**Who and why**
- Machine shops that run small batches on a vertical machining centre. The machine stands still whenever the operator is away.
- We build each unit to order for one customer, 30 a year.

**Product**
- A machine tending cell: it stands in front of the machining centre, and loads and unloads it by itself.

**Goals**
- At least 20 parts ready for the machine while the operator changes other parts.
- The machine waits at most 30 s between parts.
- Parts stand or lie, and are clamped at any angle.
- First parts: a casting 138 mm high on a 28 mm round foot, and a lever 129 mm long and up to 22 mm thick.
- Handling payload 12 kg, tooling included. Each part store carries 100 kg.
- Parts are set down 800 to 1,250 mm above the floor.

**Limits**
- Width 3.1 m; 2.5 m in front of the machine with everything extended; 1.5 t.
- A way in for setters, at least 450 mm wide.
- Supply: 400 V three-phase, 5 kVA, and air at 6 bar.
- Indoors, with coolant and chips.
- ISO 13857, ISO 13855 and ISO 14120; tool face to ISO 9409-1-50-4-M6.

**The machine it joins**
- Front 1,580 wide and 1,960 high. Door opening 644 wide, from 850 to 1,695 above the floor, centred 760 from the left corner.
- Clamping place on that centre line, 360 behind the front, 960 up.
- Two 16.5 mm holes in the front, 715 and 1,465 from the left corner, 110 up. The side walls may be drilled.

**Cost and making**
- Premium product: uptime counts before price.
- For 15 years we must be able to repair all mechanics from our own drawings or with parts that have a second source.
- We are special-machine builders. No tooling that one year's parts can't repay; our sheet router takes 1.2 m.

The designer's answer:

## What the brief asks of the layout

The operator and the machine need parts at the same time, so there must be two stores that change places. The handling unit must pass under a door edge at 1,695 mm and still turn a part to any angle. The operator's hands and the moving unit share one room, so their separation shapes the front of the cell.

| Choice | Taken | Rejected, and why |
|---|---|---|
| Handling | six-axis arm on a pedestal | Gantry: the machine is 1,960 high but is entered below 1,695, so it needs a second ram that reaches in under the door edge, and still a turning wrist |
| Source of the arm | own castings, bought motors and reducers | Complete bought arm: less work, but its links come from one maker only |
| Part store | two drawers, one above the other | Two bays side by side: 2 × 1,020 + 724 cabinet + 856 guard = 3,620 mm, over 3.1 m. Turntable with two loads of 768 × 960: sweeps 1,811 mm, 3,391 mm in all |
| Holding the base down | floor anchors | Ballast: J2's 3,900 N m peak over 0.3 m to the feet needs 1,325 kg, nearly the whole mass limit |

From left to right the front has the drawer bay, the control cabinet and a guard with a window. A door in the right wall lets the setter in.

## Reaching the nests and the vice

The arm's main axis stands 755 mm before the machine. The clamping place is 1,124 mm from it and the farthest nest 1,316 mm. Links of 790 and 1,040 mm, with offsets of 150 and 250, reach 150 + 790 + 1,070 = 2,010 mm to the wrist. At the farthest nest the wrist can still stand well above the part with the hand pointing down.

Torques are for 12 kg centred 100 mm beyond the tool face, with estimated link masses:

| Axis | Needed | Drive gives |
|---|---|---|
| J1 | 175 kg m² × 5.8 rad/s² = 1,020 N m while speeding up | 980 rated, 2,450 peak |
| J2 | 110 kg m × 9.81 = 1,080 N m, stretched out | 1,500 rated |
| J3 | 40 kg m × 9.81 = 390 N m | 600 rated |
| J4, J5 | 12 × 9.81 × √(0.2² + 0.124²) = 27.7 N m | 53 and 30 rated |
| J6 | 12 × 9.81 × 0.124 = 15 N m at most, as a held casting hangs 124 mm off the axis | 21 rated |

J1 to J3 have cycloidal reducers with angular contact bearings. J4 to J6 have strain wave reducers with crossed roller bearings. The controller takes 0.6 s to full speed. By estimate that tilts J1's bearing with 2,190 of its 2,450 N m and J4's with 540 of 580, so the ramp must not be shortened.

Four M16 bolts at 290 mm pitch hold the foot: 3,900 / 0.29 / 2 = 6.7 kN each. At the base frame, three anchors in a row share 3,900 / 0.68 = 5.7 kN.

The hand carries two parallel grippers at 90° to each other. One takes the finished part out and the other puts the blank in, so the arm visits the machine once per change.

## Two drawers that never meet the operator and the arm together

Each drawer has only two places, 1,200 mm apart: out at the operator and in at the arm. Its plates hold 2 × 12 parts. They lie 904 and 1,130 mm above the floor.

A drawer that is out ends at 452 mm from the front; one that is in begins at 612. A bulkhead at 490 fits between them. It is closed but for the drawers' ways, and a 14 mm light curtain watches these. The arm is held to 250 mm/s in the bay and must stop within 0.15 s, curtain, safety controller and contactors included, so ISO 13855 asks 2,000 × 0.15 = 300 mm; the taught poses must keep the hand 350 mm behind the beams.

The curtain is never muted. The arm stands while drawers cross, which takes 1,200 / 200 = 6 s. Air stays on, so that a drawer finishes its stroke and clears the beams.

A 20 mm rodless cylinder at 3 bar gives 314 × 0.3 = 94 N, about 75 N past its seals. A loaded drawer of some 175 kg at 0.2 m/s holds ½ × 175 × 0.04 = 3.5 J. For a powered guard that may meet a hand ISO 14120 allows 75 N and 4 J. The energy is below that, but the force rests on a guessed seal friction: it must be measured, and the regulator set lower if it is over. The shock absorbers take 10 J. With the drawer in, a 12 mm pin rises into its floor.

## Materials and processes at 30 a year

| Pieces | Material | Process | What it asks of the shape |
|---|---|---|---|
| Panels, doors, cabinets | DC01, 2 mm | laser, fold, weld the cabinets, powder-coat | flanges that screw together from inside |
| Posts, drawer trays | DC01, 3 mm | laser, fold, weld | rivet nuts, as the wall is too thin to tap |
| Bay and base frames | S235 hollow section | saw, drill, weld | square cuts; the arm's seat is milled after welding |
| Fixture plates | acetal | rout | nests and outline from one side |
| Panes | polycarbonate, 6 mm | rout | the 1,520 mm door pane is too long for the router, so it is sawn |
| Arm base, turret, lower arm, elbow | cast iron | sand-cast, mill | draft, and stock on machined faces |
| Forearm, wrist | A356 | sand-cast, mill | as above; iron would weigh 2.7 times as much far from the shoulder |
| Arm covers | PA12 | nylon powder printing | no mould |
| J1 gears | 42CrMo4 | turn, hob | – |

Patterns for sand casting should repay within the year, which is still to be costed. Where a motor's shaft sits straight in a reducer, as in J2 and J3, both pilots are bored in one set-up.

## Leads through the joints

J1 and J4 are hollow, and fixed nylon tubes keep the cables off their spinning shafts. Round J2 the cables hang in a 940 mm loop, of which the arm takes 880 when it leans right forward. The hand's sleeve winds in a spiral round J6. Each motor has a keyed plug, so a motor changes without pulling the harness.

## Putting it together and looking after it

1. Weld and coat the frames, bay and cabinets.
2. Build the arm on the bench: wrist, forearm and elbow first, then turret, base and lower arm.
3. Fit the drawers, screw the bay to the base frame, then add the cabinet and its wired back.
4. Add the front guard, lower the arm onto two dowels, then fit the hand, side walls and door.
5. On site, two pins locate the cell on the machine. The guard's ends are bolted through its side walls, and the floor anchors are set.

Fixture plates lift off their locators by hand. J1's gears have a grease nipple.

## Check against the brief

The model below still has the upper drawer at its old height, which must be put right before it is released.

| Target | Verdict |
|---|---|
| 20 parts ready | met with both first parts in work: 24 in either drawer; missed with standing parts alone, as only the upper drawer takes them. It must rise by 138 − 10 in the nest − 26 + 10 of play = 112 mm, so that castings pass beneath it; the lower drawer then needs a second pair of plates, with round nests, and the bay's short rear post, front opening, bulkhead and curtain must follow. To be worked out are the arm's waiting and nest poses over the higher drawer, and the front window: it begins at 1,426 mm, and an opening raised by 112 ends at 1,440 |
| 30 s wait | to be tested |
| First parts, any clamping angle | fit their nests; every nest and vice pose to be taught and tested, above all between the raised carriers and under the bay's roof |
| 12 kg payload | drives suffice with the load centred 100 mm beyond the tool face; J5's drive has only 8% and J4's bearing only 7% in hand, to be tested; the grippers fall short, as told below |
| 100 kg a store | to be tested: each rail sees 175 × 9.81 × 0.62 / 2 = 532 N m with the drawer out |
| Height 800 to 1,250 mm | met: 904 and 1,130, which becomes 1,242 |
| Width 3.1 m | met with the door shut: 2,759 mm over the handles; the open door swings out to about 3.2 m. If the limit counts that, which the buyer must say, the door needs two leaves |
| 2.5 m before the machine | met: 2,266 mm with a drawer out, over its screw heads |
| 1.5 t | estimated at 1,350 kg, to be weighed |
| 450 mm way in | met: 514 mm past the open door and its strike |
| Supply | met on ratings: arm 3 kVA and 24 V supply 240 W, under 5 kVA; no cylinder is rated above 6 bar |
| Coolant and chips | seals and gaskets to be tested |
| Guarding | skirt gap 180 mm, the very limit of ISO 13857, so the panels must reach lower to leave room for levelling; curtain distance, the arm's stopping time, the drawers' pushing force and the bent slots in the bulkhead to be tested; reach under the panels and over the walls, 2,050 mm high but 1,900 beside the machine, to be checked with the arm's keep-out zones |
| Tool face, machine interfaces | met: four M6 on a 50 mm circle round a 31.5 mm bore; 16 mm pins for the 16.5 mm holes, 715 and 1,465 mm from the corner |
| Repair for 15 years | links are ours; second sources for reducers and motors to be confirmed |
| Cost, and tooling repaid in a year | not costed; building our own arm is the largest risk |

Weak spots, all still open:
- The lower drawer takes only parts that stand up to 26 mm above its plate.
- The curtain's beams behind the carriers and rails are blanked, so a hand at that height goes unseen. The brackets between drawers and cylinders need a way under the right carriers, and the bulkhead alone would leave 75 × 36 mm open there, enough for a hand. Bars welded to the carriers close behind it narrow this to slots of 20 mm, and leave 65 × 30 mm beside the left rails. For straight slots of these sizes ISO 13857 asks 120 and 200 mm to the danger, and the arm's hand must keep 350. The slot round each bracket is bent, though, and is still to be checked against that standard.
- The arm's steel stops have no buffers. Their strength at teaching speed is to be worked out; the position monitor must be proven to keep full speed off them, or buffers added.
- At a friction of 0.15 the grippers hold 2 × 0.15 × 140 = 42 N. The casting weighs 3 N, but a part of 4.3 kg would slip by its weight alone. To use the 12 kg payload, stronger grippers or fingers that reach under the part must be chosen.

design.py (build123d, millimetres) builds the pieces and their assembly, and ends with product, the parts list, where each made piece names the folder of its shop programs. Its other words: bodies: what moves as one, the first standing still; joins: how the copies of a body hold; joints: a tree, each at 0 in the pose drawn; stops: copies that meet at the end of a range; couples: gears, screws, belts and cables; cables: drawn only; order: each copy with the way it comes from, and how far; show: about six seconds of the product at work; stands: false if it is held, hung or bolted down; mounted: what a wall, door or bench holds; beside: lies by the product; carries: the load of its use; yearly: how many are made in a year; spec: the ratings, loads, sizes and flows of such a product; drives: what moves each axis; tools: tool points with their payload. Part 1 of 6:

FILE: design.py
"""Machine tending cell: drawer bay, control cabinet, guards and a six-axis arm before a machining centre."""

import math
from bisect import bisect
from collections import namedtuple
from functools import cache
from itertools import accumulate

from build123d import *


# ---------------------------------------------------------------- sizes of the cell
WIDTH, HEIGHT, RIGHT_DEPTH, LEFT_DEPTH = 2600, 2050, 1680, 1750
SKIRT, LEG = 180, 50  # lower edge of the panels, too low to crawl under (ISO 13857), and of the legs
SKIN, HEAVY = 2, 3  # sheet of the panels, and of posts and trays
WALL, POST, MID_POST, SIDE_PANEL = 30, 105, 110, 340
RETURN_W, DOCK_SETBACK, DOCK_TOP = 250, 40, 1900  # rear panels on the right
SEAM_IN, SEAM_Z = 17, (400, 1120, 1850)  # screws in the flanges
FOOT_PLATE, FOOT_PLATE_T, FOOT_THREAD = 74, 12, 20
DOORWAY, DOOR_GAP, DOOR_Z0, DOOR_Z1, HEADER_Z = 570, 4, 176, 1956, 1960
DOOR_HINGE_Z, HEADER_SCREW_Z, GUARD_LOCK_Z, DOOR_SWING = (300, 1870), (1985, 2025), 1175, 120

BAY_W, BAY_D, TUBE, RAIL_W, TUBE_WALL, TUBE_R, FASCIA = 1020, 1100, 80, 40, 3, 6, 205
OPENING_Z, BAY_WINDOW_Z, SIDE_WINDOW_Y = (760, 1328), 1626, 553
STAND_H, MID_RAIL_Z, TIE_RAIL_Z = 1030, 660, 110  # drawer stand
BAY_X0, BAY_X1 = SKIN + TUBE, BAY_W - TUBE  # between the posts
BAY_MID, BAY_MID_Y = (BAY_X0 + BAY_X1) / 2, 551

# The drawers shuttle: an air cylinder holds each against a buffer, out at the operator or in at the arm, STROKE to either side of the bay's middle.
DRAWER_W, DRAWER_L, DRAWER_MIDWAY, STROKE, TRAY_W, RIM, FRONT_RIM = 852, 1040, 12, 600, 838, 33, 66
PLATE_W, PLATE_L, PLATE_T, PLATE_Y = 768, 480, 15, (70, 552)
NEST_PITCH, NESTS, RIB_W, RIB_L, RIB_Y, LOCATOR_X = 110, 6, 30, 760, (28, 465), 350
NOTCH_L, NOTCH_D, NOTCH_Y, DRAIN_D = 120, 12, 90, 10
CARRIER_W, CARRIER_H, CARRIER_L, CARRIER_T, CARRIER_END_W, CARRIER_WIDE_L = 90, 60, 1090, 6, 62, 670
SLIDE_IN, SLIDE_H, SLIDE_SCREWS = 36, 24, (-330, -130, 130, 330)  # size 43 telescopic rail
STOP_IN, BUFFER_Y, LOCK_Y, REEL_Y, PIN_STROKE = 72, 166, 300, 260, 25  # along a carrier, from its middle
BULKHEAD_Y, PARTITION_Z, CURTAIN_Z, CURTAIN_H = 490, 1275, 755, 540  # between the drawer that is out and the one that is in
Drawer = namedtuple("Drawer", "name floor tray_h cheek out rib_h rows")
LOWER = Drawer("Lower", floor=786, tray_h=114, cheek=185, out=600, rib_h=100, rows=(238, 348))
UPPER = Drawer("Upper", floor=1042, tray_h=78, cheek=150, out=270, rib_h=70, rows=(195, 440))

CAB_W, CAB_D, CAB_DOOR_W, CAB_DOOR_D, CAB_GAP, PAN_EDGE = 724, 310, 544, 24, 3, 20
CAB_X1, CAB_MID = BAY_W + CAB_W, BAY_W + CAB_W / 2
LOW_DOOR_Z, TOP_DOOR_Z, CAB_HINGE_Z, CAB_FLOOR = (270, 925), (1045, 1970), (335, 860), 155
FORK_W, FORK_X, FORK_Z = 175, 185, 135
SCREEN, SCREEN_Z, VENT, VENT_X, VENT_Z = (372, 238), 1595, 92, 119, 1855
BUTTON_X, BUTTON_Z, SELECTOR_X, SELECTOR_Z = (-135, -66, -18, 32, 84, 148), 1418, (-56, -10, 36, 82, 128, 174), 1361
BUTTON_HOLE, SMALL_BUTTON_HOLE = 22.3, 16.2  # IEC 60947-5-1
LEAD_HOLE, VALVE_LEAD_HOLE, GLAND, GROMMET_HOLE, DUCT_HOLE = 16, 30, 32, 40, 60
DESK_W, DESK_Z, DESK_D, SHELF_D = 410, (1090, 1275), 50, 205
KEY_AT, LATCH_AT = (-226, 1838), (226, 655)  # from the middle of the cabinet, and above the floor
PENDANT_X, PENDANT_HOOK_X, PENDANT_Z, PENDANT_NOSE = 1738, 1722, 1660, (-46, -312, 66)
TOWER_AT, ROOF_CABLES = (1615, 82), ((1060, 270), (1104, 270))
BACKPLATE, BACKPLATE_Z, DIN_L, DIN_ROWS = (470, 560), (600, 1500), 430, (-170, 0, 170)
HOUSE_W, HOUSE_Y0, HOUSE_D, HOUSE_Z = 726, 40, 420, (70, 1250)  # the controller's cabinet

ARM_AT, ARM_FOOT_Z, ARM_PINS = (1360, 920), 284, ((110, 152, 0), (-110, -152, 0))
BEAM, BEAM_WALL, BEAM_L, BEAM_Y, BEAM_Z = 100, 5, 1420, 300, 60  # base frame
POCKET_W, POCKET_X, TOP_PLATE, TOP_PLATE_T, TREAD = 200, 125, 440, 25, (640, 700, 6)
MACHINE_X, MACHINE_Y, MACHINE_W, MACHINE_D, MACHINE_H = 460, 1675, 1580, 2680, 1960
MACHINE_DOOR_W, MACHINE_DOOR_Z, MACHINE_DOOR_X, MACHINE_DOOR_STROKE = 430, (850, 1695), 760, 320

# ---------------------------------------------------------------- sizes of the arm
SHOULDER_OUT, SHOULDER_UP, LOWER_ARM, ELBOW_OFFSET, FOREARM, WRIST = 150, 525, 790, 250, 1040, 100
ARM_FOOT, ARM_BOLTS, BASE_H, DECK_Z = 343, 145, 190, 314
J2_SEAT, J2_MOTOR_FACE, J3_SEAT, J3_MOTOR_FACE = -70, 30, -80, 20  # across the arm
J4_SEAT, J4_REAR, J4_BELT, J5_SEAT, J5_CHEEK, J5_BELT = 151, 40, 90, -52, -96, 180
J6_SEAT, J6_MOTOR_FACE, WRIST_REAR, PILOT, FIT = 48, 34, -50, 3, 0.04
MODULE, PINION_TEETH, WHEEL_TEETH, BACKLASH, WHEEL_Z, WHEEL_T = 2.5, 19, 69, 0.15, 270, 20
LEAD_IN, MARK_D, MARK_DEEP, STOP_PLATE_T, GASKET_T, GASKET_SQUEEZED = 0.8, 3, 2.5, 20, 1, 0.8
J1_CENTRES = MODULE * (PINION_TEETH + WHEEL_TEETH) / 2
BASE_HEADING, POSE = 90, (32, -52, 14, 0, 12, 90)

# ---------------------------------------------------------------- materials and finishes
DC01, S235, IRON, A356, AL6061 = "steel DC01", "mild steel S235", "cast iron", "aluminium A356", "aluminium 6061-T6"
WHITE, BLUE, YELLOW, GREY = "#dcdcd8 paint", "#6aa3c4 paint", "#f2d20c paint", "#3a3c40 paint"
BLACK, ZINC, RED = "#17181a plastic", "zinc steel", "#d42a22 plastic"

# ---------------------------------------------------------------- features that many pieces share
X, Y, Z, CUT = Vector(1, 0, 0), Vector(0, 1, 0), Vector(0, 0, 1), Mode.SUBTRACT
ON_END = (Align.CENTER, Align.CENTER, Align.MIN)
PITCH = {3: 0.5, 4: 0.7, 5: 0.8, 6: 1, 8: 1.25, 10: 1.5, 12: 1.75, 16: 2, 18: 1, 20: 2.5}
CLEAR = {3: 3.4, 4: 4.5, 5: 5.5, 6: 6.6, 8: 9, 10: 11, 12: 13.5, 16: 17.5}
Holes = namedtuple("Holes", "at along d depth thread ream", defaults=(0, False))
Seat = namedtuple("Seat", "at along d high hollow to mouth", defaults=(0, None, 0))
PIECES = {}


def threaded(holes, male=None):
    """A piece's tapped holes, and its outside thread (d, pitch, from z, to z)."""
    threads = [{"male": False, "d": h.d, "pitch": PITCH[h.d], "from": Vector(p), "to": Vector(p) + h.along * h.thread} for h in holes for p in h.at]
    if male:
        threads.append({"male": True, "d": male[0], "pitch": male[1], "from": [0, 0, male[2]], "to": [0, 0, male[3]]})
    return {"threads": threads} if threads else {}


def made(name, material, finish, *holes):
    """Enters a piece that the shop makes."""
    PIECES[name] = {"folder": name.lower().replace(" ", "_"), "material": material, "finish": finish, **threaded(holes)}
    return cache


def bought(name, title, finish, grams, *holes, male=None, **words):
    """Enters a piece that is bought."""
    PIECES[name] = {"bought": title, "finish": finish, "grams": grams, **threaded(holes, male), **words}
    return cache


def tapped(at, along, d, thread):
    """Blind tapped holes, drilled three pitches deeper than their thread."""
    return Holes(at, along, d, thread + 3 * PITCH[d], thread)


def tapped_through(at, along, d, wall):
    return Holes(at, along, d, wall + 2.5 * PITCH[d], wall + 2 * PITCH[d])


def facing(at, along, across=None):
    """A place whose z points along a direction."""
    return Plane(at, x_dir=across or (Y if abs(Vector(along).X) > 0.9 else X - Vector(along) * Vector(along).X), z_dir=along).location


def ring(d, count, place=Location(), start=None):
    """Points on a bolt circle."""
    return [(place * Rot(0, 0, (180 / count if start is None else start) + 360 * k / count) * Pos(d / 2, 0)).position for k in range(count)]


def corners(x, y, z=0, about=(0, 0)):
    return [(about[0] + i * x, about[1] + j * y, z) for i in (-1, 1) for j in (-1, 1)]


def block(x0, x1, y0, y1, z0, z1, mode=Mode.ADD):
    with Locations((min(x0, x1), min(y0, y1), min(z0, z1))):
        Box(abs(x1 - x0), abs(y1 - y0), abs(z1 - z0), align=Align.MIN, mode=mode)


def slab(w, h, r, z0, z1, at=(0, 0), mode=Mode.ADD, plane=Plane.XY, taper=0):
    """A rectangle with round corners, from z0 to z1."""
    with BuildSketch(plane.offset(z0)) as outline:
        with Locations(at):
            RectangleRounded(w, h, r)
    extrude(outline.sketch, z1 - z0, taper=taper, mode=mode)


def rods(d, at, along, length, mode=Mode.ADD):
    with Locations(*[facing(p, along) for p in at]):
        Cylinder(d / 2, length, align=ON_END, mode=mode)


def disc(d, z0, z1, mode=Mode.ADD):
    rods(d, [(0, 0, z0)], Z, z1 - z0, mode)


def prism(points, plane, length, mode=Mode.ADD):
    """A polygon, extruded; a third number of a point rounds that corner."""
    extrude(polygon(points, plane), length, dir=plane.z_dir, mode=mode)


def polygon(points, plane):
    with BuildSketch(plane) as outline:
        Polygon(*[p[:2] for p in points], align=None)
        for x, y, r in (p for p in points if len(p) > 2):
            fillet(outline.vertices().sort_by_distance((x, y, 0))[0], r)
    return outline.sketch


def turned(profile, place=Location(), mode=Mode.ADD):
    """A profile of (radius, z), revolved about the z of a place."""
    revolve(polygon(profile, Plane(place * Plane.XZ.location)), Axis(Plane(place).origin, Plane(place).z_dir), mode=mode)


def hull(plane, a, ra, b, rb):
    """Two circles on the x of a plane, at a and b, and the tangents between them."""
    sine = (ra - rb) / (b - a)
    pa, pb = [(c + r * sine, r * math.sqrt(1 - sine**2)) for c, r in ((a, ra), (b, rb))]
    with BuildSketch(plane) as outline:
        with BuildLine():
            Line(pb, pa)
            ThreePointArc(pa, (a - ra, 0), (pa[0], -pa[1]))
            Line((pa[0], -pa[1]), (pb[0], -pb[1]))
            ThreePointArc((pb[0], -pb[1]), (b + rb, 0), pb)
        make_face()
    return outline.sketch


def drill(*rows):
    """Rows of drilled, reamed and tapped holes, with the drill's point."""
    for h in rows:
        core = (h.d - PITCH[h.d] if h.thread else h.d) / 2
        step = [(h.d / 2, -1), (h.d / 2, h.thread), (core, h.thread)] if h.thread else [(core, -1)]
        with BuildPart(mode=Mode.PRIVATE) as tool:
            turned([(0, -1), *step, (core, h.depth), (0, h.depth + 0.6 * core)])
        with Locations(*[facing(p, h.along) for p in h.at]):
            add(tool.part, mode=CUT)


def sockets(*rows):
    """The tapped holes of a bought piece."""
    for h in rows:
        rods(h.d, h.at, h.along, h.thread + 0.6, CUT)


def machine(seats):
    """Milled faces, pilots and pockets: round, or a slot that runs on to a second centre. A pilot has a lead-in at the height of its mouth."""
    for s in seats:
        if s.to:
            run = Vector(s.to) - Vector(s.at)
            extrude(hull(Plane(s.at, x_dir=run, z_dir=s.along), 0, s.d / 2, run.length, s.d / 2), s.high, dir=s.along, mode=CUT)
        else:
            rods(s.d, [s.at], s.along, s.high, CUT)
        if s.mouth:
            r, low = s.d / 2 - 0.2, s.mouth - LEAD_IN - 0.2
            turned([(0, low), (r, low), (r + 2 * LEAD_IN, low + 2 * LEAD_IN), (0, low + 2 * LEAD_IN)], facing(s.at, s.along), CUT)


def bend_radius(t):
    return t if t < 6 else 1.5 * t


def flange(a, b, length, t, lip=0):
    """Folds a flange down from the edge a-b of a face under z = 0; its lip turns inward."""
    run, r = Vector(b) - Vector(a), bend_radius(t)
    out = r + t
    end = [(out, -length, out), (out - lip, -length), (out - lip, t - length), (r, t - length, r)] if lip else [(out, -length), (r, -length)]
    section = polygon([(-1, 0), (out, 0, out), *end, (r, -t, r), (-1, -t)], Plane(a, x_dir=run.cross(Z), z_dir=-run))
    extrude(section, run.length, dir=run.normalized())


def pan(w, h, t, left=0, right=0, bottom=0, top=0, lips=(0, 0), x=0, y=0):
    """A face from (x, y), seen from outside, with flanges folded away from the viewer."""
    out = bend_radius(t) + t
    x0, x1, y0, y1 = x + out * bool(left), x + w - out * bool(right), y + out * bool(bottom), y + h - out * bool(top)
    block(x0, x1, y0, y1, -t, 0)
    for a, b, length, lip in (((x0, y1), (x0, y0), left, lips[0]), ((x1, y0), (x1, y1), right, lips[1]), ((x0, y0), (x1, y0), bottom, 0), ((x1, y1), (x0, y1), top, 0)):
        if length:
            flange(a, b, length, t, lip)


def pierce(d, at, t):
    """Cut holes in the face."""
    rods(d, [(p[0], p[1], 0) for p in map(tuple, at)], -Z, t, CUT)


def cut_out(w, h, at, t, r=3):
    slab(w, h, r, -t, 0, at, CUT)


def box_tube(w, h, wall, r, length):
    """A hollow section along z, from 0."""
    with BuildSketch() as section:
        RectangleRounded(w, h, r)
        RectangleRounded(w - 2 * wall, h - 2 * wall, r - wall, mode=CUT)
    extrude(section.sketch, length)


def hexagon(across, z0, z1, mode=Mode.ADD):
    with BuildSketch(Plane.XY.offset(z0)) as outline:
        RegularPolygon(across / 2, 6, major_radius=False)
    extrude(outline.sketch, z1 - z0, mode=mode)


# ---------------------------------------------------------------- standard parts
CAP_HEAD = {3: (5.5, 2.5), 4: (7, 3), 5: (8.5, 4), 6: (10, 5), 8: (13, 6), 10: (16, 8), 12: (18, 10), 16: (24, 14)}
BUTTON_HEAD = {4: (7.6, 2.5), 5: (9.5, 3), 6: (10.5, 4), 8: (14, 5)}
NUT = {5: (8, 4.7), 6: (10, 5.2), 20: (30, 10)}
CLINCH = {5: (6.4, 8.7, 2), 6: (8.7, 11, 4)}
STANDOFF_D, STANDOFF_L, RIVET_NUT_D, RIVET_NUT_L = 4.2, 10, 9, 12


def rivet_holes(at, along, wall):
    """For rivet nuts M6, where a wall is too thin to tap."""
    return Holes(at, along, RIVET_NUT_D, wall + 1)


@bought("Rivet nut", "knurled blind rivet nut M6 x 12, flush head", ZINC, 3, tapped([(0, 0, -2)], -Z, 6, RIVET_NUT_L - 2))
def make_rivet_nut():  # the bulge behind the wall is left off
    with BuildPart() as part:
        turned([(3, 0), (RIVET_NUT_D / 2, 0), (RIVET_NUT_D / 2, -RIVET_NUT_L), (3, -RIVET_NUT_L)])
    return part.part


@cache
def make_cap_screw(d, length):
    r, tip = CAP_HEAD[d][0] / 2, min(0.12 * d, 0.6)
    with BuildPart() as part:
        turned([(0, -length), (d / 2 - tip, -length), (d / 2, tip - length), (d / 2, 0), (r, 0), (r, 0.9 * d), (r - 0.09 * d, d), (0, d)])
        hexagon(CAP_HEAD[d][1], 0.45 * d, d, CUT)
    return part.part


@cache
def make_button_screw(d, length):
    r, tip = BUTTON_HEAD[d][0] / 2, min(0.12 * d, 0.6)
    with BuildPart() as part:
        turned([(0, -length), (d / 2 - tip, -length), (d / 2, tip - length), (d / 2, 0), (r, 0), (r, 0.08 * d), (0.9 * r, 0.22 * d), (0.42 * r, 0.55 * d), (0, 0.55 * d)])
        hexagon(BUTTON_HEAD[d][1], 0.2 * d, d, CUT)
    return part.part


@cache
def make_nut(d):
    with BuildPart() as part:
        hexagon(NUT[d][0], 0, NUT[d][1])
        disc(d, 0, NUT[d][1], CUT)
    return part.part


@cache
def make_stud(d, length):
    with BuildPart() as part:
        turned([(0, 0), (d / 2, 0), (d / 2, length - 0.6), (d / 2 - 0.6, length), (0, length)])
    return part.part


@cache
def make_clinch_nut(d):
    shank, outer, high = CLINCH[d]
    with BuildPart() as part:
        turned([(d / 2, -0.9), (shank / 2, -0.9), (shank / 2, 0), (outer / 2, 0), (outer / 2, high), (d / 2, high)])
    return part.part


@cache
def make_standoff():
    with BuildPart() as part:
        disc(STANDOFF_D, 0, STANDOFF_L)
        disc(3, 0, STANDOFF_L, CUT)
    return part.part


@cache
def make_dowel(d, length):
    with BuildPart() as part:
        turned([(0, 0), (d / 2 - 0.6, 0), (d / 2, 0.6), (d / 2, length - 0.6), (d / 2 - 0.6, length), (0, length)])
    return part.part


Clamp = namedtuple("Clamp", "name bore screw reach wide t")
LEAD_CLAMP, SLEEVE_CLAMP, HARNESS_CLAMP = Clamp("Lead clamp", 4.5, 5, 13, 10, 1.5), Clamp("Sleeve clamp", 9, 4, 27.5, 8, 2), Clamp("Harness clamp", 34, 8, 34, 20, 4)


def clamp_eye(c, along=0):
    return (c.reach, along, c.bore / 2 + c.t)


@cache
def make_cable_clamp(c):
    """Origin under its screw; the cable runs along y."""
    with BuildPart() as part:
        disc(c.wide, 0, c.t)
        block(0, c.reach, -c.wide / 2, c.wide / 2, 0, c.t)
        rods(c.bore + 2 * c.t - 0.2, [clamp_eye(c, -c.wide / 2)], Y, c.wide)
        rods(c.bore + 0.2, [clamp_eye(c, -c.wide / 2)], Y, c.wide, CUT)
        disc(CLEAR[c.screw], 0, c.t, CUT)
    return part.part


for each in (LEAD_CLAMP, SLEEVE_CLAMP, HARNESS_CLAMP):
    bought(each.name, f"rubber-lined steel cable clamp {each.bore}, for a screw M{each.screw}", ZINC, round(each.bore * each.wide / 15))

Bush = namedtuple("Bush", "name d long cores")  # cores: x, y and diameter of each cable
BUSH_SQUEEZE, LIP_SQUEEZE = 0.04, 0.3


@cache
def make_bush(b):
    """As it comes: over its hole's size, and under its cables'."""
    with BuildPart() as part:
        disc(b.d * (1 + BUSH_SQUEEZE), -b.long, 0)
        for x, y, d in b.cores:
            rods(d * (1 - BUSH_SQUEEZE), [(x, y, 0)], -Z, b.long, CUT)
    return part.part


# ---------------------------------------------------------------- feet
FOOT_TAP = tapped_through([(0, 0, FOOT_PLATE_T)], -Z, FOOT_THREAD, FOOT_PLATE_T)


@made("Foot plate", S235, WHITE)
def make_foot_plate():
    with BuildPart() as part:
        slab(FOOT_PLATE, FOOT_PLATE, 6, 0, FOOT_PLATE_T)
        drill(FOOT_TAP)
    return part.part


FOOT_STEM, ANCHOR_AT, ANCHOR_LUG_T = (FOOT_THREAD, 2.5, 30, 100), 80, 12


@bought("Levelling foot", "levelling foot M20 x 100, base 75", "chrome", 580, male=FOOT_STEM)
def make_levelling_foot():
    with BuildPart() as part:
        turned([(0, 0), (37.5, 0), (37.5, 8, 5), (16, 16), (10, 18), (10, 99), (9, 100), (0, 100)])
        hexagon(24, 18, 28)
    return part.part


@bought("Anchor foot", "levelling foot M20 x 100 with a lug for a floor anchor M16", ZINC, 950, male=FOOT_STEM)
def make_anchor_foot():
    with BuildPart() as part:
        add(make_levelling_foot())
        extrude(hull(Plane.XY, 0, 38, ANCHOR_AT, 20), ANCHOR_LUG_T)
        rods(CLEAR[16], [(ANCHOR_AT, 0, 0)], Z, ANCHOR_LUG_T, CUT)
    return part.part


@bought("Floor anchor", "wedge anchor M16 x 145 with its nut and washer", ZINC, 100)
def make_floor_anchor():  # only what stands above the floor
    with BuildPart() as part:
        disc(16, 0, ANCHOR_LUG_T + 22)
        disc(30, ANCHOR_LUG_T, ANCHOR_LUG_T + 3)
        hexagon(24, ANCHOR_LUG_T + 3, ANCHOR_LUG_T + 17)
    return part.part


# ---------------------------------------------------------------- windows: a pane and two clamp strips on studs
Window = namedtuple("Window", "name long short lap studs")
BAY_WINDOW, GUARD_WINDOW, DOOR_WINDOW = Window("Bay", 846, 400, 4, 4), Window("Guard", 570, 382, 15, 3), Window("Door", 1490, 240, 15, 5)
PANE_T, STRIP_W, STRIP_T, PANE_HOLE = 6, 25, 3, 7


def stud_row(w):
    return [(w.long - 80) * (k / (w.studs - 1) - 0.5) for k in range(w.studs)]


def window_studs(w):
    return [(x, side * (w.short + STRIP_W) / 2, 0) for side in (-1, 1) for x in stud_row(w)]


def pane_holes(w):
    return Holes(window_studs(w), -Z, PANE_HOLE, PANE_T + 1)


def window(w, place):
    slab(w.long, w.short, 3, -SKIN, 0, mode=CUT, plane=Plane(place))
    pierce(5, [(place * Pos(p)).position for p in window_studs(w)], SKIN)


@cache
def make_pane(w):
    with BuildPart() as part:
        Box(w.long + 2 * w.lap, w.short + 2 * STRIP_W, PANE_T, align=(Align.CENTER, Align.CENTER, Align.MAX))
        drill(pane_holes(w))
    return part.part


@cache
def make_clamp_strip(w):
    with BuildPart() as part:
        slab(w.long, STRIP_W, 3, -STRIP_T, 0)
        pierce(CLEAR[5], [(x, 0) for x in stud_row(w)], STRIP_T)
    return part.part


for each in (BAY_WINDOW, GUARD_WINDOW, DOOR_WINDOW):
    made(f"{each.name} pane", "PC", "clear")
    made(f"{each.name} clamp strip", S235, BLUE if each is DOOR_WINDOW else WHITE)

# ---------------------------------------------------------------- hinges, bought, with a stop in the fixed leaf
Hinge = namedtuple("Hinge", "name leaf high t screw_x screw_y")
DOOR_HINGE, CABINET_HINGE = Hinge("Door hinge", 34, 90, 10, 24, 28), Hinge("Cabinet hinge", 24, 52, 8, 16, 16)


def hinge_taps(h, side):
    return tapped([(side * h.screw_x, y, 0) for y in (-h.screw_y, h.screw_y)], Z, 5, 6.5)


@cache
def make_hinge_leaf(h):
    knuckle, third, lean = h.t - 1, h.high / 6, math.radians(180 - DOOR_SWING)
    near, far = [(-r * math.cos(lean), h.t + r * math.sin(lean)) for r in (h.t, h.t + 5)]
    with BuildPart() as part:
        slab(h.leaf - h.t, h.high, 3, 0, h.t, (-(h.leaf + h.t) / 2, 0))
        for y in (-h.high / 2, third):
            rods(2 * knuckle, [(0, y, h.t)], Y, 2 * third)
            prism([(0, 1), (0, h.t), near, far, (far[0] - 5, h.t), (far[0] - 5, 1)], Plane.XZ.offset(-y - 2 * third + 3), 2 * third - 6)
        rods(knuckle, [(0, -third, h.t)], Y, 2 * third)
        sockets(hinge_taps(h, -1))
    return part.part


@cache
def make_hinge_wing(h):
    knuckle, third = h.t - 1, h.high / 6 - 0.05
    with BuildPart() as part:
        slab(h.leaf - h.t, h.high, 3, 0, h.t, ((h.leaf + h.t) / 2, 0))
        rods(2 * knuckle, [(0, -third, h.t)], Y, 2 * third)
        block(0, h.t + 1, -third, third, 1, h.t)
        rods(knuckle + 0.1, [(0, -third, h.t)], Y, 2 * third, CUT)
        sockets(hinge_taps(h, 1))
    return part.part


for each, finish, grams in ((DOOR_HINGE, "black paint", 190), (CABINET_HINGE, "#85888c paint", 60)):
    bought(f"{each.name} leaf", f"die-cast hinge {2 * each.leaf} x {each.high} with a stop at 120 degrees", finish, grams, hinge_taps(each, -1))
    bought(f"{each.name} wing", f"die-cast hinge {2 * each.leaf} x {each.high} with a stop at 120 degrees", finish, grams, hinge_taps(each, 1))

# ---------------------------------------------------------------- guards, each seen from outside with its lower left corner at the origin
POST_H, DOOR_W = HEIGHT - LEG, DOORWAY - 2 * DOOR_GAP
GUARD_W, LEFT_W = WIDTH - POST - CAB_X1, LEFT_DEPTH - POST - BAY_D
DOCK_W, SPACER_L = WIDTH - POST - RETURN_W - MACHINE_X - MACHINE_W, MACHINE_X - POST - SIDE_PANEL
END_BOLT_Z = SEAM_Z[1:]  # both ends of the guard are bolted to the side walls of the machine's work room
LOCK_POST_Y = POST + SIDE_PANEL
HINGE_POST_Y = LOCK_POST_Y + MID_POST + DOORWAY
GUARD_WINDOW_AT = Pos(GUARD_W / 2 + 5, 1623 - SKIRT)
DOOR_WINDOW_AT = Pos(DOOR_W / 2, 1085 - DOOR_Z0) * Rot(0, 0, 90)
DOOR_HINGES = [Pos(DOOR_W + DOOR_GAP / 2, z - DOOR_Z0) * Rot(0, 0, 180) for z in DOOR_HINGE_Z]
HANDLE_AT, LOCK_LEAD = Pos(45, GUARD_LOCK_Z - DOOR_Z0), (30, GUARD_LOCK_Z - 200 - LEG, 0)
LOCK_TAPS = tapped(corners(25, 38, about=(-104, 0)), Z, 6, 9)
HANDLE_TAPS = tapped([(x, y, 0) for x in (22, 52) for y in (-38, 38)], Z, 6, 9)
DOOR_IN_POST = Pos(MID_POST + DOOR_GAP, DOOR_Z0 - LEG)  # the door's corner, seen from the lock post's


def seam(x, z0, heights=SEAM_Z):
    return [(x, z - z0, -SEAM_IN) for z in heights]


def moved(place, points):
    return [(place * Pos(p)).position for p in points]


def guard_panel(w, top=HEIGHT, z0=SKIRT, heights=SEAM_Z):
    pan(w, top - z0, SKIN, WALL, WALL, WALL, WALL)
    rods(CLEAR[6], seam(0, z0, heights), X, w, CUT)


@made("Front guard", DC01, WHITE)
def make_front_guard():
    with BuildPart() as part:
        guard_panel(GUARD_W)
        window(GUARD_WINDOW, GUARD_WINDOW_AT)
    return part.part


@made("Side panel", DC01, WHITE)
def make_side_panel():
    with BuildPart() as part:
        guard_panel(SIDE_PANEL)
    return part.part


ISOLATOR, ISOLATOR_BODY, ISOLATOR_AT = "enclosed main switch 400 V 32 A, three poles, with a handle for three padlocks", (84, 120, 62), Pos(300, 1550 - SKIRT)
ISOLATOR_TAPS = tapped(corners(52, 52), Z, 5, 6.5)


@made("Left panel", DC01, WHITE)
def make_left_panel():
    with BuildPart() as part:
        guard_panel(LEFT_W)
        cut_out(ISOLATOR_BODY[0] + 2, ISOLATOR_BODY[1] + 2, tuple(ISOLATOR_AT.position)[:2], SKIN)
        pierce(CLEAR[5], moved(ISOLATOR_AT, ISOLATOR_TAPS.at), SKIN)
    return part.part


@bought("Isolator", ISOLATOR, "#d8b21a plastic", 620, ISOLATOR_TAPS)
def make_isolator():  # it cuts the mains before they reach the cabinet, from outside the guard
    with BuildPart() as part:
        slab(124, 140, 6, 0, 10)
        slab(*ISOLATOR_BODY[:2], 5, -ISOLATOR_BODY[2], 0)
        sockets(ISOLATOR_TAPS)
    return part.part


@bought("Isolator handle", ISOLATOR, RED, 60)
def make_isolator_handle():
    with BuildPart() as part:
        disc(62, 10, 20)
        slab(16, 72, 6, 20, 44)
        rods(8.5, [(-8, y, 32) for y in (-20, 0, 20)], X, 16, CUT)
    return part.part


@made("Return panel", DC01, WHITE)
def make_return_panel():
    with BuildPart() as part:
        guard_panel(RETURN_W)
    return part.part


@made("Docking panel", DC01, WHITE)
def make_docking_panel():
    """Stands back from the return panel, so that its far flange lies on the machine's side."""
    with BuildPart() as part:
        pan(DOCK_W, DOCK_TOP - SKIRT, SKIN, WALL + DOCK_SETBACK, WALL, WALL, WALL)
        rods(CLEAR[6], moved(Pos(0, 0, -DOCK_SETBACK), seam(0, SKIRT)) + seam(DOCK_W - SKIN, SKIRT, END_BOLT_Z), X, SKIN, CUT)
    return part.part


@bought("Guard spacer", "steel spacer sleeve 6.4 x 16 x 15", ZINC, 20)
def make_guard_spacer():
    with BuildPart() as part:
        disc(16, 0, SPACER_L)
        disc(6.4, 0, SPACER_L, CUT)
    return part.part


@made("Door header", DC01, WHITE)
def make_door_header():
    with BuildPart() as part:
        guard_panel(DOORWAY, z0=HEADER_Z, heights=HEADER_SCREW_Z)
    return part.part


CORNER_NUTS = [rivet_holes(seam(0, LEG), X, HEAVY), rivet_holes([(POST - SEAM_IN, z - LEG, -POST) for z in SEAM_Z], Z, HEAVY)]
LOCK_POST_NUTS = [rivet_holes(seam(0, LEG), X, HEAVY), rivet_holes(seam(MID_POST, LEG, HEADER_SCREW_Z), -X, HEAVY)]
HINGE_POST_NUTS = [rivet_holes(seam(0, LEG, HEADER_SCREW_Z), X, HEAVY), rivet_holes(seam(MID_POST, LEG), -X, HEAVY)]


@made("Corner post", DC01, WHITE)
def make_corner_post():
    with BuildPart() as part:
        pan(POST, POST_H - HEAVY, HEAVY, WALL, POST, lips=(0, WALL))
        drill(*CORNER_NUTS)
    return part.part


@made("Post cap", DC01, WHITE)
def make_post_cap():
    r = 2 * HEAVY
    with BuildPart() as part:
        prism([(0, 0, r), (0, POST, r), (-WALL, POST), (-WALL, WALL, HEAVY), (-POST, WALL), (-POST, 0, r)], Plane.XY, -HEAVY)
    return part.part


@made("Lock post", DC01, WHITE)
def make_lock_post():
    with BuildPart() as part:
        pan(MID_POST, POST_H, HEAVY, WALL, WALL, top=WALL)
        pierce(CLEAR[6], moved(DOOR_IN_POST * HANDLE_AT, LOCK_TAPS.at), HEAVY)
        pierce(LEAD_HOLE, [LOCK_LEAD], HEAVY)
        drill(*LOCK_POST_NUTS)
    return part.part


@made("Hinge post", DC01, WHITE)
def make_hinge_post():
    with BuildPart() as part:
        pan(MID_POST, POST_H, HEAVY, WALL, WALL, top=WALL)
        for place in DOOR_HINGES:
            pierce(CLEAR[5], moved(Pos(-MID_POST - DOORWAY, 0) * DOOR_IN_POST * place, hinge_taps(DOOR_HINGE, -1).at), HEAVY)
        drill(*HINGE_POST_NUTS)
    return part.part


@made("Door strike", DC01, WHITE)
def make_door_strike():
    with BuildPart() as part:
        slab(40, 200, 4, -HEAVY, 0)
    return part.part


@made("Access door", DC01, BLUE)
def make_access_door():
    with BuildPart() as part:
        pan(DOOR_W, DOOR_Z1 - DOOR_Z0, SKIN, WALL, WALL, WALL, WALL)
        window(DOOR_WINDOW, DOOR_WINDOW_AT)
        pierce(CLEAR[6], moved(HANDLE_AT, HANDLE_TAPS.at), SKIN)
        pierce(14, [HANDLE_AT.position], SKIN)
        for place in DOOR_HINGES:
            pierce(CLEAR[5], moved(place, hinge_taps(DOOR_HINGE, 1).at), SKIN)
    return part.part


# The guard lock: the lever swings a tongue out of the locking module. Origin on the lever's axis.
GUARD_LOCK = "guard lock 24 V 0.5 A with handle, escape release and two monitored channels"
TONGUE_W, TONGUE_L, TONGUE_Z, ESCAPE_Z = 16, 72, (20, 28), (-20, -14)
SPINDLE_TAP = tapped([(0, 0, ESCAPE_Z[0] + 0.2)], Z, 5, 10)
LOCK_BUTTONS = corners(22, 20, 50, (-160, 0))


@bought("Locking module", GUARD_LOCK, BLACK, 900, LOCK_TAPS)
def make_locking_module():
    with BuildPart() as part:
        slab(158, 112, 8, 0, 50, (-131, 0))
        chamfer(part.faces().sort_by(Axis.Z)[-1].edges(), 3)
        block(-TONGUE_L - 4, -50, -TONGUE_W / 2 - 1, 56, TONGUE_Z[0] - 0.5, TONGUE_Z[1] + 0.5, CUT)
        rods(20, [(-129, -56, 24)], -Y, 26)
        sockets(LOCK_TAPS)
    return part.part


@cache
def make_lock_button():
    with BuildPart() as part:
        turned([(0, 0), (14, 0), (14, 5), (11, 8), (0, 8)])
    return part.part


bought("Green lock button", GUARD_LOCK, "#35c46a plastic", 10)
bought("Amber lock button", GUARD_LOCK, "#f08a2a plastic", 10)


@bought("Handle module", GUARD_LOCK + ", door side", BLACK, 700, HANDLE_TAPS)
def make_handle_module():
    with BuildPart() as part:
        slab(112, 112, 8, 0, 46, (13, 0))
        block(-45, TONGUE_W / 2, -TONGUE_W / 2, 56, TONGUE_Z[0] - 0.1, TONGUE_Z[1] + 0.1, CUT)
        disc(14.1, 10, 46, CUT)
        disc(10.1, 0, 10, CUT)
        sockets(HANDLE_TAPS)
    return part.part


@bought("Handle plate", GUARD_LOCK + ", door side", RED, 60)
def make_handle_plate():
    with BuildPart() as part:
        slab(108, 92, 8, 46, 56, (13, 0))
        chamfer(part.faces().sort_by(Axis.Z)[-1].edges(), 3)
        disc(14.1, 46, 56, CUT)
    return part.part


@bought("Door lever", GUARD_LOCK + ", door side", "aluminium", 220, SPINDLE_TAP)
def make_door_lever():
    with BuildPart() as part:
        with BuildLine(Plane.XZ) as path:
            FilletPolyline((0, 10.1), (0, 108), (115, 108), (115, 72), radius=14)
        with BuildSketch(Plane.XY.offset(10.1)):
            Circle(7)
        sweep(path=path.line)
        disc(TONGUE_W - 1, *TONGUE_Z)
        block(-TONGUE_L, 0, -TONGUE_W / 2, TONGUE_W / 2, *TONGUE_Z)
        disc(10, ESCAPE_Z[1], 11)
        block(-3.5, 3.5, -3.5, 3.5, ESCAPE_Z[0] + 0.2, ESCAPE_Z[1])
        sockets(SPINDLE_TAP)
    return part.part


@bought("Escape lever", "inside lever of the guard lock's escape release, with a square hole", "#d42a22 paint", 30)
def make_escape_lever():
    with BuildPart() as part:
        extrude(hull(Plane.XY.offset(ESCAPE_Z[0]), 0, 11, 70, 8), ESCAPE_Z[1] - ESCAPE_Z[0])
        block(-3.55, 3.55, -3.55, 3.55, *ESCAPE_Z, CUT)
    return part.part


@bought("Notice frame", "self-adhesive document frame A4", "#4f7fa6 plastic", 90)
def make_notice_frame():
    with BuildPart() as part:
        slab(208, 282, 3, 0, 3)
        block(-91, 91, -128, 128, 2, 3, CUT)
    return part.part


@bought("Notice sheet", "self-adhesive document frame A4", "#e6e0a8 plastic", 15)
def make_notice_sheet():
    with BuildPart() as part:
        block(-91, 91, -128, 128, 2, 3)
    return part.part


# ---------------------------------------------------------------- drawer bay: a welded tube frame with welded skins
BAY_POST_H, CROSS_L, SIDE_L = HEIGHT - SKIN - LEG, BAY_X1 - BAY_X0, BAY_D - 2 * TUBE - SKIN
POST_SCREW, POST_ROWS = TUBE / 2 + SKIN - SEAM_IN, 24  # from the post's middle
BAY_POST_NUTS = rivet_holes([(-POST_SCREW, TUBE / 2, z - LEG) for z in SEAM_Z], -Y, TUBE_WALL)
BAY_POST_HOLES = Holes([(x, -TUBE / 2, z - LEG) for x in (-POST_ROWS, POST_ROWS) for z in range(1465, 1751, 95)], Y, CLEAR[6], TUBE_WALL + 1)
RAIL_VENT = Holes([(0, -TUBE / 2, 60)], Y, 6, TUBE_WALL + 1)
TIE_SCREW_Y = (-65, 65)
TIE_NUTS = rivet_holes([(RAIL_W / 2, 0, ARM_AT[1] - BEAM_Y + y - BAY_X0) for y in TIE_SCREW_Y], -X, TUBE_WALL)
LAMP_AT, CAMERA_AT = (BAY_MID, 700), (BAY_MID + 330, 960)  # under the roof
CAMERA_AIM = (BAY_MID, 1200, 1100)  # amid the nests of the drawer that is in
LAMP_TAPS, CAMERA_TAPS = tapped([(-300, 0, 0), (300, 0, 0)], -Z, 5, 7), tapped([(-20, 0, 0), (20, 0, 0)], -Z, 5, 7)
BAY_FRONT_WINDOW, BAY_SIDE_WINDOW = Pos(BAY_MID, BAY_WINDOW_Z - LEG), Pos(BAY_D - SIDE_WINDOW_Y, BAY_WINDOW_Z - LEG)


@made("Bay post", S235, WHITE)
def make_bay_post():
    with BuildPart() as part:
        box_tube(TUBE, TUBE, TUBE_WALL, TUBE_R, BAY_POST_H)
        drill(BAY_POST_NUTS, BAY_POST_HOLES)
    return part.part


@made("Stand post", S235, WHITE)
def make_stand_post():
    with BuildPart() as part:
        box_tube(TUBE, TUBE, TUBE_WALL, TUBE_R, STAND_H - LEG)
    return part.part


@made("Cross rail", S235, WHITE)
def make_cross_rail():
    with BuildPart() as part:
        box_tube(RAIL_W, TUBE, TUBE_WALL, TUBE_R, CROSS_L)
        drill(RAIL_VENT)
    return part.part


@made("Side rail", S235, WHITE)
def make_side_rail():
    with BuildPart() as part:
        box_tube(RAIL_W, TUBE, TUBE_WALL, TUBE_R, SIDE_L)
        drill(RAIL_VENT)
    return part.part


@made("Tie rail", S235, WHITE)
def make_tie_rail():
    with BuildPart() as part:
        box_tube(RAIL_W, TUBE, TUBE_WALL, TUBE_R, SIDE_L)
        drill(RAIL_VENT, TIE_NUTS)
    return part.part


@made("Bay front", DC01, WHITE)
def make_bay_front():
    with BuildPart() as part:
        pan(BAY_W, POST_H, SKIN)
        cut_out(CROSS_L, 2 * (SKIRT - LEG), (BAY_MID, 0), SKIN)
        cut_out(CROSS_L, OPENING_Z[1] - OPENING_Z[0], (BAY_MID, sum(OPENING_Z) / 2 - LEG), SKIN)
        window(BAY_WINDOW, BAY_FRONT_WINDOW)
    return part.part


@made("Bay side", DC01, WHITE)
def make_bay_side():
    with BuildPart() as part:
        pan(BAY_D - SKIN, POST_H, SKIN)
        cut_out(SIDE_L, 2 * (SKIRT - LEG), (TUBE + SIDE_L / 2, 0), SKIN)
        window(BAY_WINDOW, BAY_SIDE_WINDOW)
    return part.part


@made("Bay roof", DC01, WHITE)
def make_bay_roof():
    x1, y1, start = BAY_W - 2 * SKIN, BAY_D - 2 * SKIN, BAY_X0 + 4
    with BuildPart() as part:
        prism([(SKIN, SKIN), (BAY_W, SKIN), (BAY_W, BAY_X0), (x1, BAY_X0), (x1, y1), (BAY_X0, y1), (BAY_X0, BAY_D), (SKIN, BAY_D)], Plane.XY, -SKIN)
        flange((x1, start), (x1, y1), FASCIA, SKIN)
        flange((x1, y1), (start, y1), FASCIA, SKIN)
        pierce(4, [(x1, start - 2), (start - 2, y1)], SKIN)
        pierce(CLEAR[5], moved(Pos(LAMP_AT), LAMP_TAPS.at) + moved(Pos(CAMERA_AT), CAMERA_TAPS.at), SKIN)
    return part.part


@bought("Bay lamp", "LED machine lamp 24 V 20 W, 700 long", "#f4f6ff plastic", 900, LAMP_TAPS)
def make_bay_lamp():
    with BuildPart() as part:
        prism([(-30, 0), (-30, -36, 20), (30, -36, 20), (30, 0)], Plane.YZ.offset(-350), 700)
        sockets(LAMP_TAPS)
    return part.part


@bought("Camera", "vision camera 24 V 5 W with lens", BLACK, 350, CAMERA_TAPS)
def make_camera():
    with BuildPart() as part:
        slab(64, 50, 6, -60, 0)
        rods(36, [(0, 0, -45)], (Vector(CAMERA_AIM) - Vector(*CAMERA_AT, HEIGHT)).normalized(), 60)
        sockets(CAMERA_TAPS)
    return part.part


# ---------------------------------------------------------------- what parts the operator from the arm
# A bulkhead closes the bay but for the drawers' two ways, and a light curtain watches these. It is never muted: the arm stands while a drawer crosses it.
# Its beams lie 350 before the hand; in the bay the arm is held to 250 mm/s and stops within 0.15 s, for which ISO 13855 asks 300.
SCREEN_X, STILE_TOP, TOP_BAND, LOW_WAY_H, WAY_PLAY = BAY_W - RAIL_W, 1330, HEIGHT - SKIN - TUBE, 144, 6
CURTAIN, CURTAIN_W = "safety light curtain 24 V 6 W, type 4, 14 mm resolution, 540 high, two outputs; the beams behind the carriers and rails of both drawers are blanked", 28
CURTAIN_TAPS = tapped([(0, y, 0) for y in (40, CURTAIN_H - 40)], Z, 5, 8)
CURTAINS = [Pos(SCREEN_X - x, CURTAIN_Z, -SKIN) * Rot(0, 180, 0) for x in (BAY_X0 - 18, BAY_X1 + 18)]
PARTITION_STUDS = [(SCREEN_X - x, z, 0) for x, z in [(x, TOP_BAND + 35) for x in (100, 380, 660, 950)] + [(BAY_X1 + 16, z) for z in (1310, 1650)] + [(50, 1310)]]
PARTITION_HOLES = Holes(PARTITION_STUDS, -Z, PANE_HOLE, PANE_T + 1)
BAY_DUCT = (200, 900)  # y and z of the cables' way from the cabinet


def drawer_way(d, *top):
    """The outline of a drawer's way, as x and z: it follows the carriers, and on the right the cylinder and the driver."""
    under, shelf, foot = d.floor - WAY_PLAY, d.floor - SLIDE_H - CARRIER_T - 2, d.floor - SLIDE_H - CARRIER_H - 2
    edge = BAY_X0 + CARRIER_W + 2
    left = [(BAY_X0, foot), (BAY_X0 + 16, foot), (BAY_X0 + 16, shelf), (edge, shelf), (edge, shelf + 6), (BAY_X0 + 122, shelf + 6), (BAY_X0 + 122, under)]
    right = [(BAY_X1 - 111, under), (BAY_X1 - 111, foot + 20), (BAY_X1 - 56, foot + 20), (BAY_X1 - 56, foot + 18), (BAY_X1 - 38, foot + 18), (BAY_X1 - 38, foot), (BAY_X1, foot)]
    return [(SCREEN_X - x, z) for x, z in [*left, *right, *top]]


@made("Bulkhead", DC01, WHITE)
def make_bulkhead():
    """Seen from behind, with the origin on the floor; its flange closes the bay's right side as far as the front post."""
    with BuildPart() as part:
        pan(SCREEN_X - SKIN, HEIGHT - SKIN - SKIRT, SKIN, left=BULKHEAD_Y - BAY_X0, y=SKIRT)
        prism(drawer_way(LOWER, *[(x, LOWER.floor + LOW_WAY_H) for x in (BAY_X1, BAY_X0)]), Plane.XY, -SKIN, CUT)
        prism(drawer_way(UPPER, (BAY_X1, TOP_BAND), (0, TOP_BAND), (0, STILE_TOP), (BAY_X0, STILE_TOP)), Plane.XY, -SKIN, CUT)
        for z in (SKIRT, MID_RAIL_Z - TUBE / 2, TOP_BAND):
            block(SCREEN_X - SKIN - RAIL_W, SCREEN_X, z, z + TUBE, -SKIN, 0, CUT)
        pierce(5, PARTITION_STUDS, SKIN)
        for place in CURTAINS:
            pierce(CLEAR[5], moved(place, CURTAIN_TAPS.at), SKIN)
        rods(GROMMET_HOLE, [(0, BAY_DUCT[1], BAY_DUCT[0] - BULKHEAD_Y)], X, SKIN, CUT)
        rods(10, [(0, d.floor - SLIDE_H + RODLESS_Z, BAY_MID_Y + y - BULKHEAD_Y) for d in (LOWER, UPPER) for y in RODLESS_SCREWS[:2]], X, SKIN, CUT)  # for a driver
    return part.part


@made("Partition pane", "PC", "clear")
def make_partition_pane():
    """Closes the bulkhead above the upper drawer's parts."""
    x0, x1, notch, top = 8, SCREEN_X - 22, SCREEN_X - RAIL_W - 6, HEIGHT - 10
    with BuildPart() as part:
        prism([(x0, PARTITION_Z), (x1, PARTITION_Z), (x1, TOP_BAND - 4), (notch, TOP_BAND - 4, 4), (notch, top), (x0, top)], Plane.XY, -PANE_T)
        drill(PARTITION_HOLES)
    return part.part


@bought("Pane washer", "large washer ISO 7093, M5", ZINC, 1.5)
def make_pane_washer():
    with BuildPart() as part:
        turned([(2.65, 0), (7.5, 0), (7.5, 1), (2.65, 1)])
    return part.part


@cache
def make_curtain_bar():
    with BuildPart() as part:
        slab(CURTAIN_W, 30, 3, -CURTAIN_H, 0, (0, 15), plane=Plane.XZ)
        sockets(CURTAIN_TAPS)
    return part.part


for each in ("sender", "receiver"):
    bought(f"Curtain {each}", f"{CURTAIN}; {each}", WHITE, 450, CURTAIN_TAPS)

# ---------------------------------------------------------------- what carries, drives, stops, senses and locks a drawer
CYLINDER_TAPS = tapped([(0, -23, 0), (0, 23, 0)], -Z, 6, 10)
BUFFER_TAPS = tapped([(0, -8, 0), (0, 8, 0)], Z, 6, 9)
REEL_TAPS = tapped([(0, -20, 0), (0, 20, 0)], -Z, 5, 8)
RAIL_TAPS = tapped([(0, y, 0) for y in SLIDE_SCREWS], Z, 6, 6.4)
SLIDER_TAPS = tapped([(0, y, SLIDE_H) for y in SLIDE_SCREWS], -Z, 6, 10)
SLIDE = "two-way telescopic ball rail, size 43 x 1040"
BUFFER_L, LUG_L, LUG_T, REEL_NOSE = 32, 30, 12, (28, 12, 13)
DAMPER_D, DAMPER_L, DAMPER_Z = 10, 64, 16
# 75 N past the cylinder's seals and 0.2 m/s, which is 3.5 J with the rated load: within what ISO 14120 allows a powered guard that may meet a hand
RODLESS = "rodless air cylinder 20 x 1210, regulated to 3 bar, cushioned, with a floating carriage and two end switches 24 V"
RODLESS_W, RODLESS_L, RODLESS_Y, RODLESS_Z, CARRIAGE_L, CARRIAGE_T, PISTON_X = 30, 1380, 145, -32, 90, 18, 18
RODLESS_AT = Pos(CARRIER_T, -RODLESS_Y, RODLESS_Z)  # on the right carrier's flange
RODLESS_SCREWS, RODLESS_HOLE = (-400, -130, 130, 400), 6  # wide holes, as the screws stand far apart
RODLESS_TAPS = tapped([(0, RODLESS_Y + y, 0) for y in RODLESS_SCREWS], X, 5, 7.5)
CARRIAGE_TAP = tapped([(RODLESS_W + CARRIAGE_T / 2, CARRIAGE_L / 2, 0)], -Y, 6, 14)
CARRIER_HOLES = [Holes(moved(Pos(SLIDE_IN, 0), RAIL_TAPS.at), -Z, CLEAR[6], CARRIER_T + 1), Holes(moved(Pos(-CARRIER_T, 0) * RODLESS_AT, RODLESS_TAPS.at), X, RODLESS_HOLE, CARRIER_T + 1)]


@made("Rail carrier", S235, WHITE)
def make_rail_carrier():
    """Its ends are narrow, so that the hand can come down on the outer parts of the drawer below."""
    with BuildPart() as part:
        pan(CARRIER_W, CARRIER_L, CARRIER_T, left=CARRIER_H, y=-CARRIER_L / 2)
        for side in (-1, 1):
            cut_out(CARRIER_W, CARRIER_L, (CARRIER_END_W + CARRIER_W / 2, side * (CARRIER_WIDE_L + CARRIER_L) / 2), CARRIER_T, 10)
        pierce(12.6, [(STOP_IN, LOCK_Y)], CARRIER_T)
        pierce(CLEAR[6], moved(Pos(STOP_IN, LOCK_Y), CYLINDER_TAPS.at) + moved(Pos(STOP_IN, -BUFFER_Y), BUFFER_TAPS.at), CARRIER_T)
        pierce(CLEAR[6], moved(Pos(STOP_IN, -REEL_Y), REEL_TAPS.at), CARRIER_T)
        drill(*CARRIER_HOLES)
    return part.part

# Bars on the carriers, close behind the bulkhead: they narrow the drawers' ways where the curtain's beams are blanked.
WAY_SILL_W, WAY_BLOCK_W, WAY_BAR_L = 31, 35, 20
WAY_BAR_Y = BULKHEAD_Y + 2 + WAY_BAR_L / 2


@made("Way sill", S235, WHITE)
def make_way_sill():
    """Lies on a carrier beside its rail; the drawer's stop lug passes 4 above it."""
    with BuildPart() as part:
        slab(WAY_SILL_W, WAY_BAR_L, 2, 0, 8)
    return part.part


@made("Way block", S235, WHITE)
def make_way_block():
    """Hangs under a right carrier; the drawer's driver passes 2 below it."""
    with BuildPart() as part:
        slab(WAY_BLOCK_W, 16, 2, -WAY_BAR_L / 2, WAY_BAR_L / 2, (0, -8), plane=Plane.XZ)
    return part.part


@bought("Drawer cylinder", RODLESS, "aluminium", 1900, RODLESS_TAPS)
def make_drawer_cylinder():
    room = 2 * STROKE + CARRIAGE_L + 10
    with BuildPart() as part:
        slab(RODLESS_W, RODLESS_W, 2, -RODLESS_L / 2, RODLESS_L / 2, (RODLESS_W / 2, 0), plane=Plane.XZ)
        rods(20, [(PISTON_X, -room / 2, 0)], Y, room, CUT)
        block(PISTON_X, RODLESS_W, -room / 2, room / 2, -3.05, 3.05, CUT)
        sockets(RODLESS_TAPS)
    return part.part


@bought("Drawer carriage", RODLESS, "steel", 220, CARRIAGE_TAP)
def make_drawer_carriage():
    with BuildPart() as part:
        rods(19.9, [(PISTON_X, -CARRIAGE_L / 2, 0)], Y, CARRIAGE_L)
        block(PISTON_X, RODLESS_W + 1, -CARRIAGE_L / 2, CARRIAGE_L / 2, -3, 3)
        block(RODLESS_W + 0.5, RODLESS_W + CARRIAGE_T, -CARRIAGE_L / 2, CARRIAGE_L / 2, -10, 10)
        sockets(CARRIAGE_TAP)
    return part.part


@bought("Drawer sensor", RODLESS, BLACK, 4)
def make_drawer_sensor():
    """Sees the piston's magnet within 2 mm of one end of the drawer's travel."""
    with BuildPart() as part:
        slab(7, 28, 1, RODLESS_W / 2, RODLESS_W / 2 + 4, (RODLESS_W / 2, 0))
    return part.part


@bought("Cable reel", "spring cable reel, six cores 24 V 1 A, 1.5 m, 5 N", BLACK, 320, REEL_TAPS)
def make_cable_reel():
    """Keeps the lead of a drawer's button and lamp taut under the tray."""
    x, y, z = REEL_NOSE
    with BuildPart() as part:
        rods(80, [(-14, 0, 0)], -Z, 34)
        block(x - 7, x + 7, -y, y, -20, z + 5)
        rods(5, [REEL_NOSE], -Y, y, CUT)
        sockets(REEL_TAPS)
    return part.part


@bought("Slide rail", SLIDE, "steel", 3400, RAIL_TAPS)
def make_slide_rail():
    half = [(21.5, 0), (21.5, 18), (11.1, 18), (11.1, 15.1), (16.1, 15.1), (16.1, 7)]
    with BuildPart() as part:
        prism(half + [(-x, z) for x, z in half[::-1]], Plane.XZ.offset(-DRAWER_L / 2), DRAWER_L)
        sockets(RAIL_TAPS)
    return part.part


@bought("Slide runner", SLIDE, "steel", 3000, SLIDER_TAPS)
def make_slide_runner():
    half = [(16, 7.05), (16, 15), (11, 15), (11, SLIDE_H)]
    with BuildPart() as part:
        prism(half + [(-x, z) for x, z in half[::-1]], Plane.XZ.offset(10 - DRAWER_L / 2), DRAWER_L - 20)
        sockets(SLIDER_TAPS)
    return part.part


@bought("Buffer", "steel end stop 16 x 32 with a hydraulic shock absorber M10 x 1, 10 J in 8 mm, for 40 to 500 kg", "blackened steel", 100, BUFFER_TAPS)
def make_buffer():  # the lug pushes the plunger in and rests on the block; the plunger is drawn pushed in
    with BuildPart() as part:
        slab(16, BUFFER_L, 2, 0, 22)
        rods(DAMPER_D, [(0, BUFFER_L / 2, DAMPER_Z)], -Y, DAMPER_L)
        sockets(BUFFER_TAPS)
    return part.part


LOCK_CYLINDER = "compact air cylinder 20 x 25, 6 bar, with a hardened pin and two position switches"


@bought("Lock cylinder", LOCK_CYLINDER, "aluminium", 190, CYLINDER_TAPS)
def make_lock_cylinder():
    with BuildPart() as part:
        slab(36, 60, 5, -52, 0)
        disc(20.1, -46, -38 + PIN_STROKE, CUT)
        disc(12.1, -20, 0, CUT)
        sockets(CYLINDER_TAPS)
    return part.part


@bought("Lock pin", LOCK_CYLINDER, "steel", 70)
def make_lock_pin():
    top = CARRIER_T + SLIDE_H - LUG_T - 2
    with BuildPart() as part:
        turned([(0, -46), (10, -46), (10, -38), (6, -38), (6, top - 3), (4, top), (0, top)])
    return part.part


# ---------------------------------------------------------------- drawers: origin under the middle of the front face
FRONT_SCREW_X = 365
SLIDE_X, LUG_X = [CROSS_L / 2 - x for x in (SLIDE_IN, STOP_IN)]
RUNNER_SCREWS = [(x, DRAWER_L / 2 + y, 0) for x in (-SLIDE_X, SLIDE_X) for y in SLIDE_SCREWS]
DRAWER_MID = BAY_MID_Y - DRAWER_MIDWAY  # the middle of the bay, in a drawer that is halfway
LOCK_HOLE = (-LUG_X, DRAWER_MID + LOCK_Y - STROKE)  # over the pin when the drawer stands at its inner buffer
LUG_REACH = STROKE - BUFFER_Y + (BUFFER_L + LUG_L) / 2
LUGS = [(-LUG_X, DRAWER_MID + LUG_REACH, 0), (LUG_X, DRAWER_MID - LUG_REACH, 0)]
DRIVER_T, DRIVER_W, DRIVER_X, DRIVER_Y = 8, 16, CROSS_L / 2 - CARRIER_W - 3, DRAWER_MID + RODLESS_Y - CARRIAGE_L / 2
DRIVER_HOLE = Holes([(CROSS_L / 2 - CARRIER_T - RODLESS_W - CARRIAGE_T / 2, RODLESS_Z - SLIDE_H, 0)], -Z, CLEAR[6], DRIVER_T + 1)
DRAWER_BUTTONS = [(DRAWER_W / 2 - 28, y) for y in (42, 115)]
TRAY_LEAD_HOLE, TRAY_LEAD_Y, TRAY_LEAD_Z, LEAD_BELOW, LEAD_CLIP_Y, LEAD_CLIP_X = 20, 18, 28, 22, (290, 640, 1000), (330, -260)  # the lead of the buttons comes out behind the cheek, and runs back along the side
LEAD_CLAMP_AT = facing((REEL_NOSE[0] + LEAD_CLAMP.reach - LUG_X, DRAWER_L - 50, 0), -Z, -X)
LOCATOR_NUT = rivet_holes([(0, 0, RIB_L / 2 + LOCATOR_X)], -Y, TUBE_WALL)
LOCATORS = [(LOCATOR_X, RIB_Y[0], 0), (-LOCATOR_X, RIB_Y[1], 0)]
NEST_X = [(k - (NESTS - 1) / 2) * NEST_PITCH for k in range(NESTS)]
NEST_D, NEST_DEEP, SLOT_L, SLOT_W, SLOT_DEEP, SLOT_ANGLE, LOCATOR_D = 29, 10, 110, 15, 5, -22, 12
SLIP = (Vector(LOCATORS[1]) - Vector(LOCATORS[0])).normalized() * 3
LOCATOR_HOLES = [Seat(Vector(LOCATORS[0]) - Z * PLATE_T, Z, LOCATOR_D, PLATE_T), Seat(Vector(LOCATORS[1]) - SLIP - Z * PLATE_T, Z, LOCATOR_D + 0.1, PLATE_T, to=Vector(LOCATORS[1]) + SLIP - Z * PLATE_T)]
TRAY_TO_DRAWER = Rot(0, 180, 0)  # a tray is drawn with its underside up


def front_nuts(d):
    return rivet_holes([(x, SKIN, -d.tray_h / 2) for x in (-FRONT_SCREW_X, FRONT_SCREW_X)], Y, HEAVY)
